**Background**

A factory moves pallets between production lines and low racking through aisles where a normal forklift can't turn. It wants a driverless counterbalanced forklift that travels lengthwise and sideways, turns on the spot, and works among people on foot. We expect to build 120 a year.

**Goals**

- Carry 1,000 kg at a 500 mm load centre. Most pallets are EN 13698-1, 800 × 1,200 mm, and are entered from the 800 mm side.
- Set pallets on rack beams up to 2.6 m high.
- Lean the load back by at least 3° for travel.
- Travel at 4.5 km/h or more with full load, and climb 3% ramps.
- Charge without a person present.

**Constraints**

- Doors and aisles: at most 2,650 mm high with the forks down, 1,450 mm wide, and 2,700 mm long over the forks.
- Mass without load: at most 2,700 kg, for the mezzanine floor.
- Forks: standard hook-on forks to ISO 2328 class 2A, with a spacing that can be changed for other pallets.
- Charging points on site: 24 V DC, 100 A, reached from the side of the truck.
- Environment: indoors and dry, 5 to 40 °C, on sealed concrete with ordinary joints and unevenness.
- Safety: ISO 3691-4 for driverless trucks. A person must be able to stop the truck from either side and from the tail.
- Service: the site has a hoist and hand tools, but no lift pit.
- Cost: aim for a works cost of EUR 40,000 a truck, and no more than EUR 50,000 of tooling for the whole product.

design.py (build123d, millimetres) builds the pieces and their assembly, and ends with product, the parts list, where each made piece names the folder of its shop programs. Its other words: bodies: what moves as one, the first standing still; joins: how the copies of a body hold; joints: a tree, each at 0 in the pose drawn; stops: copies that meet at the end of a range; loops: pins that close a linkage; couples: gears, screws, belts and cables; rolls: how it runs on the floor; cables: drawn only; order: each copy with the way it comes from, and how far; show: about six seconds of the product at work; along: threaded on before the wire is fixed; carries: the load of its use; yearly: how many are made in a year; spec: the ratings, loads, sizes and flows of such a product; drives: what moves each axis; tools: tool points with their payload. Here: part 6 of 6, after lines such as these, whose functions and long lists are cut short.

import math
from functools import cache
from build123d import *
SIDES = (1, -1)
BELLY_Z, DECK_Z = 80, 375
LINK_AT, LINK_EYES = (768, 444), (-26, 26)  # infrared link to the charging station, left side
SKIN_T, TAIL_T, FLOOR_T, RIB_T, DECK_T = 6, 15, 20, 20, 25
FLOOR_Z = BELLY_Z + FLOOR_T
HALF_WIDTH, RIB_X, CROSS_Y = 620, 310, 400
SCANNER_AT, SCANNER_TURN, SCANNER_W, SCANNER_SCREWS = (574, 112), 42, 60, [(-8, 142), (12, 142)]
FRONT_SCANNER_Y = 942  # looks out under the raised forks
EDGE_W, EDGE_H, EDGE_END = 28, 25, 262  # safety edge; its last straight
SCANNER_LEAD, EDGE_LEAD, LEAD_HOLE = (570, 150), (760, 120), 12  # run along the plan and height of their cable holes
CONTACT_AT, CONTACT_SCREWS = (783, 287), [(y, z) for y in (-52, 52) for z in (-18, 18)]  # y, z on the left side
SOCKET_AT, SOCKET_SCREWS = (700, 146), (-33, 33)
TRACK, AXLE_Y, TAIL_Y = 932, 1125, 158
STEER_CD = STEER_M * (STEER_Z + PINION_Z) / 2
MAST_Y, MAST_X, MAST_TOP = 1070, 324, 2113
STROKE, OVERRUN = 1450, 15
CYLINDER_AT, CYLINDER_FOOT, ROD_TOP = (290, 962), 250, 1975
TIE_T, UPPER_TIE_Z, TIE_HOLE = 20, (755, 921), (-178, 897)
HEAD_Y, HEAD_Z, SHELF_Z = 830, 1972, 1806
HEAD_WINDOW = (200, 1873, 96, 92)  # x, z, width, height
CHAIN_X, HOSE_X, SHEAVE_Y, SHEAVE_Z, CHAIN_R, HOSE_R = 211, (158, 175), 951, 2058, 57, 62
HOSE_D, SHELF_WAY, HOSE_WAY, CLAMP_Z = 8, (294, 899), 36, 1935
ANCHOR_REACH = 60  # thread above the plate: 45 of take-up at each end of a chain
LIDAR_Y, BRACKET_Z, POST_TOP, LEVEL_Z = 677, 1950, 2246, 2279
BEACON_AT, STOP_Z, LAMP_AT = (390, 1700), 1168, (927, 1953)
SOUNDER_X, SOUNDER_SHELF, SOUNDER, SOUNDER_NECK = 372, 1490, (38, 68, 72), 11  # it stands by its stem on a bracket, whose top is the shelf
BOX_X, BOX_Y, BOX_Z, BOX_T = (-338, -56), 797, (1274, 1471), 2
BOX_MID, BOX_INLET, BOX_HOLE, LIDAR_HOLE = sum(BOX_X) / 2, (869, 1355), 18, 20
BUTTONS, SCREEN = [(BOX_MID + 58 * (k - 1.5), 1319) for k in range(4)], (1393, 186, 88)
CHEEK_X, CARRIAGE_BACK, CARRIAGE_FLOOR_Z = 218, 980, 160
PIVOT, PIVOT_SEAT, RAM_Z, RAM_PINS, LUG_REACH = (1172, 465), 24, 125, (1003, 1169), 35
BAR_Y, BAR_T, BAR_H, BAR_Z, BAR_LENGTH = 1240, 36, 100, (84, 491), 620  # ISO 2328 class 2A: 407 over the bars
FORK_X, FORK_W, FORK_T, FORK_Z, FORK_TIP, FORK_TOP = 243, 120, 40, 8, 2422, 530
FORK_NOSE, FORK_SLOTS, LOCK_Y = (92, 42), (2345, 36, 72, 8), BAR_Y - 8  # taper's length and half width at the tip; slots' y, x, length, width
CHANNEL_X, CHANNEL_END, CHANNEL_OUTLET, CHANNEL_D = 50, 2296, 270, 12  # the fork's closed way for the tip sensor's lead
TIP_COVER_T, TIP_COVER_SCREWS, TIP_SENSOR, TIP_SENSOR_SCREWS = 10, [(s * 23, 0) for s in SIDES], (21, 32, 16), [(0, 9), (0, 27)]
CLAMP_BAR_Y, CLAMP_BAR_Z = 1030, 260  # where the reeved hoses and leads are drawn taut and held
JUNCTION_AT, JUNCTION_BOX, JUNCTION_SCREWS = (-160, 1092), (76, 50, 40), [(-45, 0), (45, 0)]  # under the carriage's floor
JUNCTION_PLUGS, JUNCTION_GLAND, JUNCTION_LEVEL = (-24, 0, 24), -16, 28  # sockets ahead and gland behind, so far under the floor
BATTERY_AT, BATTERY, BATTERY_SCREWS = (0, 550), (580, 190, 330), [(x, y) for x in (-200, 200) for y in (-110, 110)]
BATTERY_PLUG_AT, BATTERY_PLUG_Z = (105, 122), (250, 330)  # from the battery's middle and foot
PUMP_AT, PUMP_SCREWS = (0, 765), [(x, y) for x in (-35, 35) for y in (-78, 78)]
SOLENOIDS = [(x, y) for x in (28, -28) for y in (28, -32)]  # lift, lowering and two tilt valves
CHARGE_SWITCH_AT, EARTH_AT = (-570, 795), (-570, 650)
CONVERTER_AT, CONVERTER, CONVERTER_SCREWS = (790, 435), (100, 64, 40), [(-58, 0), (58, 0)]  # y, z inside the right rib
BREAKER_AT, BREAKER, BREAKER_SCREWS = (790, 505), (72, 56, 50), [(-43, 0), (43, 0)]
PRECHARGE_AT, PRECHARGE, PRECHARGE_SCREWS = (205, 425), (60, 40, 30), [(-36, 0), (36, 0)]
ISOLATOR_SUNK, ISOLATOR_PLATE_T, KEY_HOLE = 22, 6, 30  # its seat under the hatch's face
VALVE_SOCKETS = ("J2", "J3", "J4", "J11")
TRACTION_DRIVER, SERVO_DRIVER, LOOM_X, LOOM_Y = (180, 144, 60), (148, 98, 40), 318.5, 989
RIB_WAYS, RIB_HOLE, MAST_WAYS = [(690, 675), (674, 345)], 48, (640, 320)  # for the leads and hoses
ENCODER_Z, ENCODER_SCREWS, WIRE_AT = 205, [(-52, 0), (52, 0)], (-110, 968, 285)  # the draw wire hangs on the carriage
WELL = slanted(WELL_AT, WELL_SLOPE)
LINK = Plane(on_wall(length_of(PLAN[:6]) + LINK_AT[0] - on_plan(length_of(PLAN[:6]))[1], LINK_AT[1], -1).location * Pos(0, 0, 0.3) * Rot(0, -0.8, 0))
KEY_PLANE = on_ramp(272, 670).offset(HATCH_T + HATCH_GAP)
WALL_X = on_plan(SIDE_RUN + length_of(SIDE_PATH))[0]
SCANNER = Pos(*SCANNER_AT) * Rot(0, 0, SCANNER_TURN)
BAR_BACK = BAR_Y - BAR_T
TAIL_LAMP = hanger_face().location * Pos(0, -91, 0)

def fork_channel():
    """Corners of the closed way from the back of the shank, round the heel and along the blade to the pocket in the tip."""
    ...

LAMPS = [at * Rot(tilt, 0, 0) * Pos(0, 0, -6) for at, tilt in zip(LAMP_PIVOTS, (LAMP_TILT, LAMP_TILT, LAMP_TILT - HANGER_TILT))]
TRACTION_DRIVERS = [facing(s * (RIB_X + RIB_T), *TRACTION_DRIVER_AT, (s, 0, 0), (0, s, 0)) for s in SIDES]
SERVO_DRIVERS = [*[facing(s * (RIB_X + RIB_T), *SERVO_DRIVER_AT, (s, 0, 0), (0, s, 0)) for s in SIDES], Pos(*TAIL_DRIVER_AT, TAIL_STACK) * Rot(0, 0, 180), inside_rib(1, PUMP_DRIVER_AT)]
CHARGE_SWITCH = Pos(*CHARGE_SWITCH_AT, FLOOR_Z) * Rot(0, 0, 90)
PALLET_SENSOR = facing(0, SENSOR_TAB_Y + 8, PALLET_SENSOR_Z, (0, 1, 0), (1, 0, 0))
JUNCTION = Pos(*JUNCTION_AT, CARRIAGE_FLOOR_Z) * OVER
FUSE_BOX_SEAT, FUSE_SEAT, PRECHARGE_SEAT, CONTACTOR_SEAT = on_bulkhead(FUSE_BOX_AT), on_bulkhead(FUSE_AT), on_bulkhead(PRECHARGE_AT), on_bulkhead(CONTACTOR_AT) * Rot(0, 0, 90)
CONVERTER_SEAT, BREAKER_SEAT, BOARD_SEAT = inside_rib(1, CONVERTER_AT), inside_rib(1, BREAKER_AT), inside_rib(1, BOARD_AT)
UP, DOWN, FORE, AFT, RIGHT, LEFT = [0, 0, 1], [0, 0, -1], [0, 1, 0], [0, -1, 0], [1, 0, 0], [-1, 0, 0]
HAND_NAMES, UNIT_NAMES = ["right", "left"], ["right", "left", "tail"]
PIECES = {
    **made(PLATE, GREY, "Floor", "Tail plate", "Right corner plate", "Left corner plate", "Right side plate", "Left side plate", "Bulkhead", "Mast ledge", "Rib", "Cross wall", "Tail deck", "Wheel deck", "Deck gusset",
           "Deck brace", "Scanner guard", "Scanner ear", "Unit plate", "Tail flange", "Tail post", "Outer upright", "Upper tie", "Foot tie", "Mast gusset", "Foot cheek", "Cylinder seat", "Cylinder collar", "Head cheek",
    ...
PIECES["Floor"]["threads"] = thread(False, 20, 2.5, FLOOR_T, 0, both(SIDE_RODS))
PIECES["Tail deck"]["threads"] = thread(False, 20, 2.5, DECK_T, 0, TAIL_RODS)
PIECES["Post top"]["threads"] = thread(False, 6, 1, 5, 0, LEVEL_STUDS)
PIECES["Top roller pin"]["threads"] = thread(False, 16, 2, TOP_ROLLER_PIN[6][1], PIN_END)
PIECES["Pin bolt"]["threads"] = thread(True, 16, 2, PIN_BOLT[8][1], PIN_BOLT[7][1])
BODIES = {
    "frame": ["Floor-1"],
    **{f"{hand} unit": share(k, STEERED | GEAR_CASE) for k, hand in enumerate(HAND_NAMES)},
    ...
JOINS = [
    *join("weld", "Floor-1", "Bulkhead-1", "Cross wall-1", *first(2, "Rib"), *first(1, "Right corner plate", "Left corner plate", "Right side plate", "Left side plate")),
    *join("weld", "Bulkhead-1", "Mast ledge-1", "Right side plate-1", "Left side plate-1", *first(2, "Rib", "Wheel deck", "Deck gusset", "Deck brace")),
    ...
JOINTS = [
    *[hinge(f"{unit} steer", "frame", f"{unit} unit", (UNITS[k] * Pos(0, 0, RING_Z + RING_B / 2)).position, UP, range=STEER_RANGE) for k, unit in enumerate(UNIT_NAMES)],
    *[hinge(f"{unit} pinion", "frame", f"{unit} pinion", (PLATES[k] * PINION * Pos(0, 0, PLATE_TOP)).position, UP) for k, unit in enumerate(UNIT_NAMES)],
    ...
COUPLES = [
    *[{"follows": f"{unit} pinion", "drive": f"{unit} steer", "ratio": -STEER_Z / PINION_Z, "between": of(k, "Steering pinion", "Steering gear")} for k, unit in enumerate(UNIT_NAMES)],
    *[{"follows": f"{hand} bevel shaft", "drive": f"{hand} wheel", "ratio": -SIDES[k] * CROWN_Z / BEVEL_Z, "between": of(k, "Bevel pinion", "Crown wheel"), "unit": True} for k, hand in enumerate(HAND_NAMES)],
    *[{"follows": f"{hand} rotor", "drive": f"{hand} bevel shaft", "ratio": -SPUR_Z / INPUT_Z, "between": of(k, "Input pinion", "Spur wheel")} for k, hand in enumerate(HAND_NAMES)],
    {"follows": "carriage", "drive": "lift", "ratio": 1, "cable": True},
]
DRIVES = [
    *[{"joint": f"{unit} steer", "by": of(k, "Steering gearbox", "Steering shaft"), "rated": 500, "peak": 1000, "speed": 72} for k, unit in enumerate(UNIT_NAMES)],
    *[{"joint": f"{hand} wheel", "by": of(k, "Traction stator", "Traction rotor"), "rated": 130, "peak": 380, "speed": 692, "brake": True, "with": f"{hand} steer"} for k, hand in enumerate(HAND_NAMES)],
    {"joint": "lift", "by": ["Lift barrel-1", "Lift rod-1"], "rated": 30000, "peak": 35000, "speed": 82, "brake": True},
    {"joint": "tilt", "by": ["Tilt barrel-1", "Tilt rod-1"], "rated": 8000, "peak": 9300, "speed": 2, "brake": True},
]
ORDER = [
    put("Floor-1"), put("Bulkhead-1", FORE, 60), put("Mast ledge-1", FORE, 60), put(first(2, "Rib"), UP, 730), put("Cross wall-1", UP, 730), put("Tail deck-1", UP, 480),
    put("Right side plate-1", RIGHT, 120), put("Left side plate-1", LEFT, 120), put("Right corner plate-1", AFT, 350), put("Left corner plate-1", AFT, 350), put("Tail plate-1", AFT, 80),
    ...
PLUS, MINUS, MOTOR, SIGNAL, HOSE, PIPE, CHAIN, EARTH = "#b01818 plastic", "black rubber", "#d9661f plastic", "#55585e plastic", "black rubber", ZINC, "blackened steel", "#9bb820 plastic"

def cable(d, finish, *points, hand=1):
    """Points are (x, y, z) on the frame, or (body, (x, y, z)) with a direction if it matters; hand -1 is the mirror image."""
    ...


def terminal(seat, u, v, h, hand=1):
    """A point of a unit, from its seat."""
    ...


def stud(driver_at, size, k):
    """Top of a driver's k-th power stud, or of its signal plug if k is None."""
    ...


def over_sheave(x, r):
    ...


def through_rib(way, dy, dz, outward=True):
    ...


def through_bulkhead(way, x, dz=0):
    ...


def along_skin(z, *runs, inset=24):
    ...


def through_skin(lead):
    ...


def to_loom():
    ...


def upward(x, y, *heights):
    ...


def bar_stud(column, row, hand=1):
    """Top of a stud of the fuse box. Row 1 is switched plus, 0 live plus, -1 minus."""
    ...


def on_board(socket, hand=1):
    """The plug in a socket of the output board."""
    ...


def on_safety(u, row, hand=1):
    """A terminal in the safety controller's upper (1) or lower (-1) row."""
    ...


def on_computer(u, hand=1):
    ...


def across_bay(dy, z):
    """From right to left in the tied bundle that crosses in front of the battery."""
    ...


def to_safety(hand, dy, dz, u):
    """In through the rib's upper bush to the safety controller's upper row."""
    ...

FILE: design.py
def side_cables(k):
    s = SIDES[k]
    line = lambda d, finish, *points: cable(d, finish, *points, hand=s)
    traction, servo = (lambda n: stud(TRACTION_DRIVERS[0], TRACTION_DRIVER, n)), (lambda n: stud(SERVO_DRIVERS[0], SERVO_DRIVER, n))
    loom = lambda z: ("frame", (LOOM_X, LOOM_Y, z), UP)
    motor_x, lamp = TRACK / 2, (LAMPS[0] * Pos(0, -13, -15)).position
    port, pipe_z, pipe_y = (45, PUMP_AT[1] + 53), MAST_WAYS[1], 919
    return [
        line(12, PLUS, bar_stud(3, 1, s), (180, 725, 490), (236, 688, 396), *through_rib(1, -9, 9), (382, 672, 364), traction(-2)),
        line(12, MINUS, bar_stud(3, -1, s), (180, 730, 428), (240, 696, 378), *through_rib(1, 9, 9), (395, 720, 356), (410, 780, 372), traction(2)),
        line(7, PLUS, bar_stud(2, 1, s), (160, 735, 575), (232, 692, 648), *through_rib(0, -11, -11), (385, 684, 638), (398, 696, 590), servo(-2)),
        line(7, MINUS, traction(2), (430, 814, 435), (420, 802, 525), servo(2)),
        line(18, MOTOR, traction(0), (470, 780, 430), (540, 900, 490), (552, 1000, 510), (motor_x + 30, AXLE_Y - 72, 512)),
        line(7, SIGNAL, traction(None), (450, 790, 550), (520, 900, 632), (500, 1050, 645), (motor_x, AXLE_Y - 29, 610)),
        line(5, SIGNAL, traction(None), (450, 790, 542), (524, 900, 622), (528, 1020, 610), (motor_x + 20, AXLE_Y - 48, 578)),
        line(10, MOTOR, servo(0), (430, 775, 560), (motor_x - 8, 850, 562), (motor_x - 8, AXLE_Y - STEER_CD - 56, 562)),
        line(6, SIGNAL, servo(None), (430, 790, 622), (motor_x, 880, 608), (motor_x, AXLE_Y - STEER_CD - 33, 602)),
        line(6, SIGNAL, (motor_x - 20, AXLE_Y - STEER_CD - 26, 602), (415, 850, 635), (378, 735, 668), *to_safety(s, 11, 0, 4 * s - 12)),  # steering angle
        line(6, SIGNAL, (motor_x - 20, AXLE_Y - 21, 610), (432, 1040, 640), (415, 860, 650), (378, 740, 678), *to_safety(s, 11, 11, 4 * s)),  # wheel speed
        line(7, SIGNAL, servo(None), (388, 728, 638), *to_safety(s, 11, -11, 4 * s - 24)),
        line(7, SIGNAL, servo(None), (415, 738, 595), (428, 740, 540), traction(None)),
        line(6, SIGNAL, tuple((SCANNER * Pos(0, SCANNER_W / 2, SCANNER_LEAD[1])).position), *through_skin(SCANNER_LEAD), *along_skin(170, 620, 700, 800, 900), *along_skin(230, 1010), (560, 622, 270),
             (470, 618, 330), (440, 622, 540), (392, 660, 650), *to_safety(s, -11, 0, 4 * s - 44)),
        line(4, SIGNAL, *along_skin(BELLY_Z + EDGE_H, EDGE_LEAD[0], inset=-16), *through_skin(EDGE_LEAD), *along_skin(140, 790), *along_skin(170, 850)),
        line(10, SIGNAL, on_safety(14 - 6 * s, 1, s), *[(-120, 748, 655), (100, 752, 665), (182, 790, 662)] * (s > 0), *[(212, 800, 650)] * (s < 0), *to_loom(), loom(1850)),
        line(5, SIGNAL, loom(1120), (334, 1000, 1160), ("frame", (MAST_X + 10, MAST_Y - 36, STOP_Z), FORE), (MAST_X + 13, MAST_Y - 10, STOP_Z)),
        line(5, SIGNAL, loom(1370), (334, 994, 1405), (362, 1045, 1434), *upward(SOUNDER_X, MAST_Y, SOUNDER_SHELF - 16)),
        line(5, SIGNAL, loom(1620), (336, 992, 1645), (380, 1052, 1660), *upward(BEACON_AT[0], MAST_Y, BEACON_AT[1] - 12)),
        line(5, SIGNAL, loom(1850), (308, 945, 1905), *[("frame", (x, LAMP_AT[0], LAMP_AT[1] - 28), RIGHT) for x in (MAST_X - 5, MAST_X + TIE_T + 4)], tuple(lamp)),
        line(10, PIPE, *bent("frame", 32, (*port, FLOOR_Z + 160), (*port, pipe_z), (port[0], pipe_y, pipe_z), (215, pipe_y, pipe_z), (215, pipe_y, 130), (*CYLINDER_AT, 130), (*CYLINDER_AT, CYLINDER_FOOT - 46))),
        line(18, CHAIN, *upward(CHAIN_X, SHEAVE_Y - CHAIN_R, SHELF_Z + TIE_T + CHAIN_END), *over_sheave(CHAIN_X, CHAIN_R),
             ("carriage", (CHAIN_X, SHEAVE_Y + CHAIN_R, CARRIAGE_FLOOR_Z + 20 + CHAIN_END), DOWN)),
    ]


def bent(body, radius, *corners):
    """A line that runs straight from corner to corner, square at each, and rounds them."""
    corners, points = [Vector(p) for p in corners], []
    for k, (a, b) in enumerate(zip(corners, corners[1:])):
        way = (b - a).normalized()
        points += [(body, tuple(p), tuple(way)) for p in (a + way * radius * (k > 0), b - way * radius * (k < len(corners) - 2))]
    return points


def to_carriage(n):
    """Up behind the lift cylinder, across behind the chain's anchor to the clamp, over the n-th groove of the pulley, and down through the carriage's clamp and floor."""
    x, clamp, shelf = HOSE_X[n], sum(HOSE_X) / 2 + 20 * n - 10, SHELF_WAY[0] + 15 * n - 7.5
    return [*through_bulkhead(0, 130 + 20 * n, -15), (205 + 20 * n, 918, 680), *upward(252 + 15 * n, 926, 820, 1380, 1560), *upward(shelf, SHELF_WAY[1], SHELF_Z - 10, SHELF_Z + TIE_T),
            ("frame", ((shelf + clamp) / 2, 872, 1866 + 10 * (1 - n)), LEFT), *upward(clamp, 891.5, CLAMP_Z - 15, CLAMP_Z + 18), *over_sheave(x, HOSE_R),
            *[("carriage", (clamp, CLAMP_BAR_Y - 13.5, z), DOWN) for z in (CLAMP_BAR_Z + 18, CARRIAGE_FLOOR_Z - 4)]]


def from_junction(n):
    return "carriage", terminal(JUNCTION, JUNCTION_PLUGS[n], -JUNCTION_BOX[1] / 2 - 12, JUNCTION_LEVEL), FORE


def to_fork_tip(x):
    """From the carriage's junction box, between the fork bars, and through the fork's closed way to the sensor's plug."""
    way, n = [(x + u, y, z) for u, y, z in fork_channel()], int(x > 0)
    across_to, plug_x = way[0][0] - math.copysign(24, x), JUNCTION_AT[0] + JUNCTION_PLUGS[n]
    return [from_junction(n), ("carriage", (plug_x + 20, 1170, 165)), ("fork carrier", (plug_x + 40, 1192, 235)), ("fork carrier", (across_to, BAR_BACK + 12, CHANNEL_OUTLET), RIGHT if x > 0 else LEFT),
            *bent("fork carrier", 16, *way), ("fork carrier", (x, FORK_SLOTS[0] - 8, FORK_Z + FORK_T - TIP_COVER_T - TIP_SENSOR[2] / 2), FORE)]


def to_lidar_bracket(*rest):
    return [("frame", (LOOM_X, LOOM_Y, 1850), UP), (306, 928, 1892), (258, 880, 1904), *[("frame", (HEAD_WINDOW[0] + 20, y, HEAD_WINDOW[1] + 30), AFT) for y in (HEAD_Y + TIE_T + 2, HEAD_Y - 6)], (130, 765, 1862), *rest]


def from_charging_bay(dy, dz, u, *start):
    """Up in front of the left ballast and through the rib to the safety controller."""
    return cable(4, SIGNAL, *start, (470, 645 + dy, 400), (440, 645 + dy, 570), (392, 675 + dy, 652 + dz), *to_safety(-1, dy, dz, u), hand=-1)


def past_battery(z, rise=0):
    """Toward the tail, tied to a rib beside the battery's way out."""
    front, back = 625, 440
    return [("frame", (RIB_X - 7, y, z + up), (0, -1, rise / (front - back))) for y, up in ((front, 0), (back, rise))]


def from_tail(d, dz, u, *start):
    """Along the left rib to the safety controller; x is mirrored."""
    return cable(d, SIGNAL, *start, *[(body, p, FORE) for body, p, _ in past_battery(650 + dz)[::-1]], (286, 662, 650 + dz), (250, 688, 646 + dz), on_safety(u, 1, -1), hand=-1)

tail_servo, pump = (lambda n: stud(SERVO_DRIVERS[2], SERVO_DRIVER, n)), (lambda n: stud(SERVO_DRIVERS[3], SERVO_DRIVER, n))
charge_stud, main_stud = (lambda s: terminal(CHARGE_SWITCH, 16 * s, 0, 90)), (lambda s: terminal(CONTACTOR_SEAT, 16 * s, 0, 93))
fuse_stud, key_stud = (lambda s: terminal(FUSE_SEAT, 31 * s, 0, 45)), (lambda s: terminal(KEY_PLANE.location, 0, 15 * s, -ISOLATOR_SUNK - 71))
channel = lambda n: terminal(BREAKER_SEAT, 22 * n, 18, BREAKER[2])
plug_pole = lambda s: ("frame", (BATTERY_AT[0] + BATTERY_PLUG_AT[0] + 20 * s, BATTERY_AT[1] + BATTERY_PLUG_AT[1], FLOOR_Z + BATTERY_PLUG_Z[1]), UP)
mirrored = lambda p: (-p[0], *p[1:])
STOP_BACK, CHAIN_END = terminal(WELL.location, 0, 0, -40), ANCHOR_REACH + 68

# Rails
#   24 V power: battery (280 Ah, 280 A, 560 A for 30 s) > plug > 400 A fuse > key isolator > 400 A contactor > fuse box, in 95 mm2; minus returns over the box's bar and the plug. The key, turned on the hatch, cuts everything
#     the pre-charge unit lies across the contactor: it fills the drivers' capacitors with 2.6 A at most, and the contactor closes on its ready contact
#     switched bar: 125 A to each traction driver and 160 A to the pump driver, in 35 mm2; 50 A to each steering driver, in 10 mm2
#     live bar, ahead of the contactor: 20 A to the converter, in 4 mm2; 125 A from the charging line, in 35 mm2
#     each driver limits what it draws: 2 x 110 + 3 x 40 + 160 = 500 A with all at once, 340 A while driving and steering, 160 A while lifting
#   24 V logic: isolated converter, 10 A > electronic breaker, whose channels limit a short to what the converter bears, so that the other two stay up
#     3 A: computer, lidar and screen (1.8 A); 4 A: safety controller, scanners, encoders, contactor coils and the drivers' logic (2.7 A); 8 A: output board (4.6 A)
#     fuses on the board: 3 A for lamps, projectors and sounders (J5); 0.5 A each for the carriage's sensors (J7), the pressure sensor (J10) and its own logic; 5 A for the valve rail (J9)
#   24 V valves: output board J9 > the safety controller's 6 A relay > J9 > a 2 A fuse for each of the four valve sockets, which have no other plus; two valves are on at most
#   charging: side contacts (100 A) > charge contactor, or mains inlet > charger (50 A); both > live bar. The mains earth has its own screw in the floor
# Loads
#   2 traction motors, 90 A rated and 250 A peak in the phases, so peak torque up to 2.3 km/h: traction drivers, 3 x 25 mm2; their brakes (1.2 A) and commutation on the same drivers
#   3 steering motors, 40 A rated and 80 A peak in the phases: steering drivers, 3 x 6 mm2; their commutation on the same drivers
#   pump motor, 160 A: pump driver, 35 mm2; lift, lowering and two tilt valves, 1.2 A each: valve rail, minus switched by the output board; lamps, projectors and sounders: output board
#   lidar: Ethernet to the computer; battery, drivers and output board: CAN; pressure sensor: output board J10; tilt sensor, and fork tip and pallet sensors by the junction box: output board J7, over the left pulley
#   safety controller, encoders: 3 steering angles, 2 wheel speeds and the height, each by a lead of its own, on CANopen Safety
#     22 of 40 inputs: two channels each from 3 stop buttons, 3 scanners and 2 safety edges; the blue reset button, both contactors' mirror contacts, pre-charge ready, the charger's interlock, the pilot poles
#     21 of 24 outputs: torque off on two channels each for traction, steering and pump; 4 for each scanner's field set; both contactor coils and the pre-charge relay. The relay output is the valve rail
# Safety functions
#   a stop opens the valve rail and takes the pump's torque off at once, and ramps the wheels down (SS1); then their torque off, the contactor and the brakes follow
#   so lifting ends in three ways: lift valve, pump driver and contactor. A mirror contact that stays open bars the next start, which takes the reset button
#   the three steering angles and both wheel speeds choose the scanners' fields; angles that don't meet in one turning centre stop the truck
#   the uprights shade the floor just ahead of each drive wheel: a field that is left toward there holds its stop until the reset, and a start that way begins with the sounders, at 0.3 m/s
#   with the forks over 0.5 m, or so low that they or the load hide the front scanner's field, the speed is safely limited to 0.3 m/s
#   no travel while the charger sees mains or the pilot poles are closed; the charge contactor closes only at standstill and while the battery allows it
#   lowering ends when the pressure falls to that of the bare mast or the carriage stands (slack chains); lifting ends over 1,000 kg, or with a load on and the pallet sensor clear
# Valves: the pump reaches the lift line only through the lift valve and its check valve, and the tilt ram only through the tilt valve; with the coils off both ways are shut
#   the lowering valve is proportional and pressure-compensated: the output board pulses its coil, and the forks sink no faster with a load than without
# Oil: steel pipe 10 x 1.5, bent at 32, to the lift cylinders; thermoplastic hose DN4 (8 outside, 250 bar, least bend 25) to the tilt cylinder. The made-up hoses pass the grommets with their nuts on
# The reeved hoses and leads are clamped at the mast's head, drawn taut over their pulleys and clamped again on the carriage
CABLES = [
    *side_cables(0), *side_cables(1),
    cable(17, PLUS, plug_pole(1), (122, 700, 550), (119, 762, 680), fuse_stud(-1)),
    cable(17, PLUS, fuse_stud(1), (205, 745, 718), key_stud(-1)),
    cable(17, PLUS, key_stud(1), (244, 748, 650), (228, 742, 560), main_stud(-1)),
    cable(17, PLUS, main_stud(1), (90, 752, 545), bar_stud(0, 1)), cable(17, PLUS, main_stud(-1), (135, 765, 497), bar_stud(3, 0)),
    cable(17, MINUS, plug_pole(-1), (76, 700, 498), (52, 765, 492), bar_stud(2, -1)),
    *[cable(4, PLUS, terminal(PRECHARGE_SEAT, 15 * s, 10, PRECHARGE[2]), (205 + 18 * s, 775, 462), (205 + 14 * s, 758, 490 + 10 * s), main_stud(s)) for s in SIDES],
    cable(4, SIGNAL, terminal(PRECHARGE_SEAT, 0, -10, PRECHARGE[2]), (195, 770, 440), (175, 735, 520), *across_bay(7, 576), on_safety(-8, -1)),
    cable(5, SIGNAL, terminal(CONTACTOR_SEAT, 28, 12, 45), (190, 795, 585), *across_bay(14, 592), on_safety(0, -1)),  # coil
    cable(5, SIGNAL, terminal(CONTACTOR_SEAT, 28, -12, 45), (208, 792, 590), *across_bay(14, 600), on_safety(8, -1)),  # mirror contact
    *[cable(7, colour, bar_stud(-1, n), (10, 738, 510 + 30 * n), (200, 706, 530 + 10 * n), (280, 674, 560 + 6 * n), *past_battery(575 + 6 * n, 85), (262 + 20 * n, 385, 688 + 4 * n), tail_servo(-2 * n))
      for n, colour in ((1, PLUS), (-1, MINUS))],
    cable(12, PLUS, bar_stud(1, 1), (70, 768, 490), (170, 790, 365), pump(-2)), cable(12, MINUS, bar_stud(1, -1), (70, 762, 400), (180, 742, 335), pump(2)),
    *[cable(12, colour, pump(n), (222, PUMP_AT[1] + 12 - 22 * n, 297), (200, PUMP_AT[1] - 20 * n, FLOOR_Z + 172)) for n, colour in ((-1, PLUS), (1, MINUS))],
    cable(7, SIGNAL, pump(None), (220, 758, 400), (185, 722, 520), *across_bay(0, 576), on_safety(-16, -1)),
    cable(10, MOTOR, tail_servo(0), (185, 378, 685), (105, 412, 640), (30, 412, 572), (0, TAIL_Y + STEER_CD + 56, 562)),
    cable(6, SIGNAL, tail_servo(None), (165, 282, 684), (60, 380, 645), (10, 380, 608), (0, TAIL_Y + STEER_CD + 33, 602)),
    from_tail(7, 8, -60, mirrored(tail_servo(None)), (-140, 272, 688), (100, 330, 670), (260, 385, 660)),
    from_tail(6, 0, -67, (33, TAIL_Y + STEER_CD, 602), (100, 335, 630), (260, 388, 648)),  # steering angle
    from_tail(5, -7, -74, STOP_BACK, (22, 80, 578), (55, 102, 600), (75, 140, 628), (170, 300, 638), (270, 392, 640)),
    cable(6, PLUS, bar_stud(-1, 0), (0, 762, 478), (200, 745, 455), terminal(CONVERTER_SEAT, 35, 15, CONVERTER[2])),
    cable(6, MINUS, bar_stud(0, -1), (30, 752, 440), (200, 738, 428), terminal(CONVERTER_SEAT, 35, -15, CONVERTER[2])),
    cable(6, SIGNAL, terminal(CONVERTER_SEAT, 0, CONVERTER[1] / 2, 22), terminal(BREAKER_SEAT, 0, -BREAKER[1] / 2, 22)),
    cable(5, SIGNAL, channel(1), (225, 735, 545), *across_bay(-7, 576), on_computer(-40)),
    cable(5, SIGNAL, channel(0), (238, 748, 555), *across_bay(-7, 584), on_safety(-40, -1)),
    cable(5, SIGNAL, channel(-1), (250, 824, 555), (260, 836, 592), on_board("J1")),
    cable(6, SIGNAL, on_computer(45), (-232, 810, 522), (-228, 810, 542), on_safety(48, -1)),
    cable(6, SIGNAL, on_board("J6"), (250, 805, 572), (215, 742, 586), *across_bay(0, 586), on_safety(-24, -1)),
    cable(6, PLUS, on_board("J9"), (250, 815, 628), (205, 742, 612), *across_bay(0, 596), on_safety(-32, -1)),
    cable(6, SIGNAL, on_computer(-52), (-190, 712, 495), (-60, 695, 482), (-8, 650, 468), (0, 622, 446)),
    *[cable(5, SIGNAL, on_board(socket), (245, 770 - 6 * n, 600), (160, 745 - 3 * n, 480), (x + 25, PUMP_AT[1] + y - 8, 385), (x, PUMP_AT[1] + y, FLOOR_Z + 225))
      for n, (socket, (x, y)) in enumerate(zip(VALVE_SOCKETS, SOLENOIDS))],
    cable(5, SIGNAL, on_board("J10"), (235, 725, 540), (130, 748, 460), (20, 762, 400), ("frame", (*PUMP_AT, FLOOR_Z + 240), DOWN)),
    cable(8, SIGNAL, on_board("J5"), (245, 742, 634), (210, 795, 655), *to_loom()),
    cable(6, SIGNAL, on_safety(24, -1), (-150, 775, 470), (-55, 785, 395), *through_bulkhead(1, -24, 25), (-28, 916, 310), (-40, 922, 240), (WIRE_AT[0] + 40, 925, ENCODER_Z + 10)),
    cable(6, SIGNAL, on_safety(16, -1), (-145, 765, 475), (-45, 780, 400), *through_bulkhead(1, -12, 25), (-6, 916, 310), (0, 922, 250), ("frame", (0, FRONT_SCANNER_Y, 168), DOWN)),
    cable(1, "steel", (*WIRE_AT[:2], ENCODER_Z + 40), ("carriage", (*WIRE_AT[:2], WIRE_AT[2] - 7))),
    cable(5, SIGNAL, (-LINK.origin.X - 14, *LINK_AT), (570, 765, 447), (480, 700, 560), (392, 690, 646), *through_rib(0, 0, -11, False), (240, 692, 640), (218, 700, 560), on_computer(-60, -1), hand=-1),
    cable(10, MOTOR, (30 - WALL_X, *SOCKET_AT), (-565, *SOCKET_AT), (-540, *SOCKET_AT)),
    cable(4, EARTH, (30 - WALL_X, SOCKET_AT[0] - 6, SOCKET_AT[1] - 6), (-574, 688, 132), (-570, 668, 108), (EARTH_AT[0], EARTH_AT[1] + 7, FLOOR_Z + 2)),
    cable(9, PLUS, (-470, 769, 210), (-505, 785, 245), (-555, 808, 226), charge_stud(1)), cable(9, MINUS, (-470, 797, 210), (-510, 797, 280), (22 - WALL_X, CONTACT_AT[0] + 14, CONTACT_AT[1])),
    cable(12, PLUS, (22 - WALL_X, CONTACT_AT[0] - 14, CONTACT_AT[1]), (-572, 772, 258), charge_stud(-1)),
    from_charging_bay(0, 11, -34, (WALL_X - 22, CONTACT_AT[0], CONTACT_AT[1] + 14), (560, 760, 315)),  # pilot poles
    from_charging_bay(0, 0, -38, (-CHARGE_SWITCH_AT[0], CHARGE_SWITCH_AT[1] - 28, FLOOR_Z + 55), (565, 735, 180), (530, 680, 280)),  # coil and mirror contact of the charge contactor
    from_charging_bay(-11, 11, -53, (480, 680, FLOOR_Z + 110), (480, 665, 280)),  # the charger's interlock
    cable(12, PLUS, charge_stud(1), (-548, 812, 255), (-470, 710, 305), *[("frame", (-x, 665, 336), RIGHT) for x in (RIB_X + RIB_T + 8, RIB_X - 8)], (-240, 680, 372), (-190, 722, 455), bar_stud(-3, 0)),
    cable(12, MINUS, (22 - WALL_X, CONTACT_AT[0] + 14, CONTACT_AT[1]), (-480, 740, 305), *[("frame", (-x, 683, 336), RIGHT) for x in (RIB_X + RIB_T + 8, RIB_X - 8)], (-228, 692, 364), (-150, 725, 425), bar_stud(-2, -1)),
    cable(10, SIGNAL, ("frame", (LOOM_X, LOOM_Y, 1270), UP), (345, 965, 1310), (372, 905, 1348), *[("frame", (x, *BOX_INLET), LEFT) for x in (346, 326)], (290, 850, 1372), (270, 826, 1385), hand=-1),
    *[cable(4, SIGNAL, (-290, 850, 1372), (x, 856, z + 16), (x, BOX_Y + 33, z)) for x, z in BUTTONS],
    cable(6, SIGNAL, on_computer(30, -1), (222, 798, 545), (204, 808, 630), *to_loom(), hand=-1),
    cable(6, SIGNAL, *to_lidar_bracket((20, 692, 1890), *upward(0, LIDAR_Y, BRACKET_Z - 8, LEVEL_Z - 11)), hand=-1),
    cable(5, SIGNAL, *to_lidar_bracket((20, 660, 1885), *[tuple((TAIL_LAMP * Pos(0, 48, z)).position) for z in (-16, 6)], tuple((LAMPS[2] * Pos(0, 12, -15)).position))),
    *[cable(HOSE_D, HOSE, *upward(20 * n - 10, PUMP_AT[1] + 53, FLOOR_Z + 160), (40 + 20 * n, 815, 365 - 15 * n), (120 + 20 * n, 803, 440 - 15 * n), (130 + 20 * n, 795, 565), *to_carriage(n),
            ("carriage", (125, 1035 + 30 * n, 116)), ("tilt barrel", (56, 1055 + 35 * n, RAM_Z), LEFT)) for n in (0, 1)],
    cable(8, SIGNAL, on_board("J7", -1), (-180, 772, 622), (70, 790, 622), *to_carriage(0), ("carriage", (110, 1050, 118)), ("tilt barrel", (30, 1075, RAM_Z), LEFT), hand=-1),
    cable(8, SIGNAL, on_board("J7", -1), (-180, 762, 630), (85, 780, 630), *to_carriage(1), ("carriage", (176, 1024, 139)), ("carriage", terminal(JUNCTION, JUNCTION_GLAND, JUNCTION_BOX[1] / 2 + 16, JUNCTION_LEVEL, -1), FORE), hand=-1),
    *[cable(4, SIGNAL, *to_fork_tip(s * FORK_X)) for s in SIDES],
    cable(4, SIGNAL, from_junction(2), ("carriage", (-108, 1150, 115)), ("fork carrier", (-60, 1120, 78)), ("fork carrier", (-20, 1108, 66), RIGHT), ("fork carrier", terminal(PALLET_SENSOR, 0, 0, -68), FORE)),
]


def lifted(stroke):
    return {"lift": stroke} | {f"{hand} {wheel}": math.degrees(stroke / r) for hand in HAND_NAMES for wheel, r in (("sheave", CHAIN_R), ("pulley", HOSE_R))}


SPIN = math.degrees(math.atan2(AXLE_Y - (AXLE_Y + TAIL_Y) / 2, TRACK / 2))  # all three axles point at the middle of the wheelbase
product = {
    "name": "Omnidirectional counterbalanced forklift AGV, 1 t",
    "yearly": 120,
    "pieces": PIECES,
    "bodies": BODIES,
    "joins": JOINS,
    "joints": JOINTS,
    "stops": [{"joint": "lift", "at": at, "between": ["Lift rod-1", "Lift barrel-1"]} for at in (0, STROKE)]
             + [{"joint": "carriage", "at": STROKE + OVERRUN, "between": [f"Mast roller-{k + 4}", f"End stop-{k}"]} for k in (1, 2)],
    "loops": [{"between": ["tilt rod", "fork carrier"], "at": [0, RAM_PINS[1], RAM_Z], "axis": RIGHT}],
    "couples": COUPLES,
    "rolls": {"along": FORE, "wheels": [[f"{hand} {wheel}", f"{tyre}-{k + 1}"] for wheel, tyre in (("wheel", "Drive tyre"), ("tail wheel", "Tail tyre")) for k, hand in enumerate(HAND_NAMES)]},
    "drives": DRIVES,
    "tools": [{"on": "Fork-1", "at": [0, BAR_Y + FORK_T + 500, FORK_Z + FORK_T], "payload_kg": 1000}],  # the load lies on both forks
    "carries": [{"on": ["Fork-1", "Fork-2"], "newtons": 9810}],
    "cables": CABLES,
    "order": ORDER,
    "show": [
        {"move": {"roll": 600}, "seconds": 1},
        {"move": lifted(150), "seconds": 0.5},
        {"move": {"tilt": 4, "roll": 0}, "seconds": 1},
        {"move": {"right steer": 90, "left steer": -90, "tail steer": 90}, "seconds": 0.8},
        {"move": {"right steer": SPIN, "left steer": -SPIN}, "seconds": 0.4},
        {"move": {"right steer": 0, "left steer": 0, "tail steer": 0}, "seconds": 0.6},
        {"move": lifted(STROKE), "seconds": 1.5},
        {"move": {"tilt": 0, "roll": 400}, "seconds": 0.7},
        {"move": lifted(0) | {"roll": 0}, "seconds": 1.5},
    ],
    "spec": {"size": [2430, 1296, 2500], "grams": 2450000, "volts": 24, "watts": 6000},
}
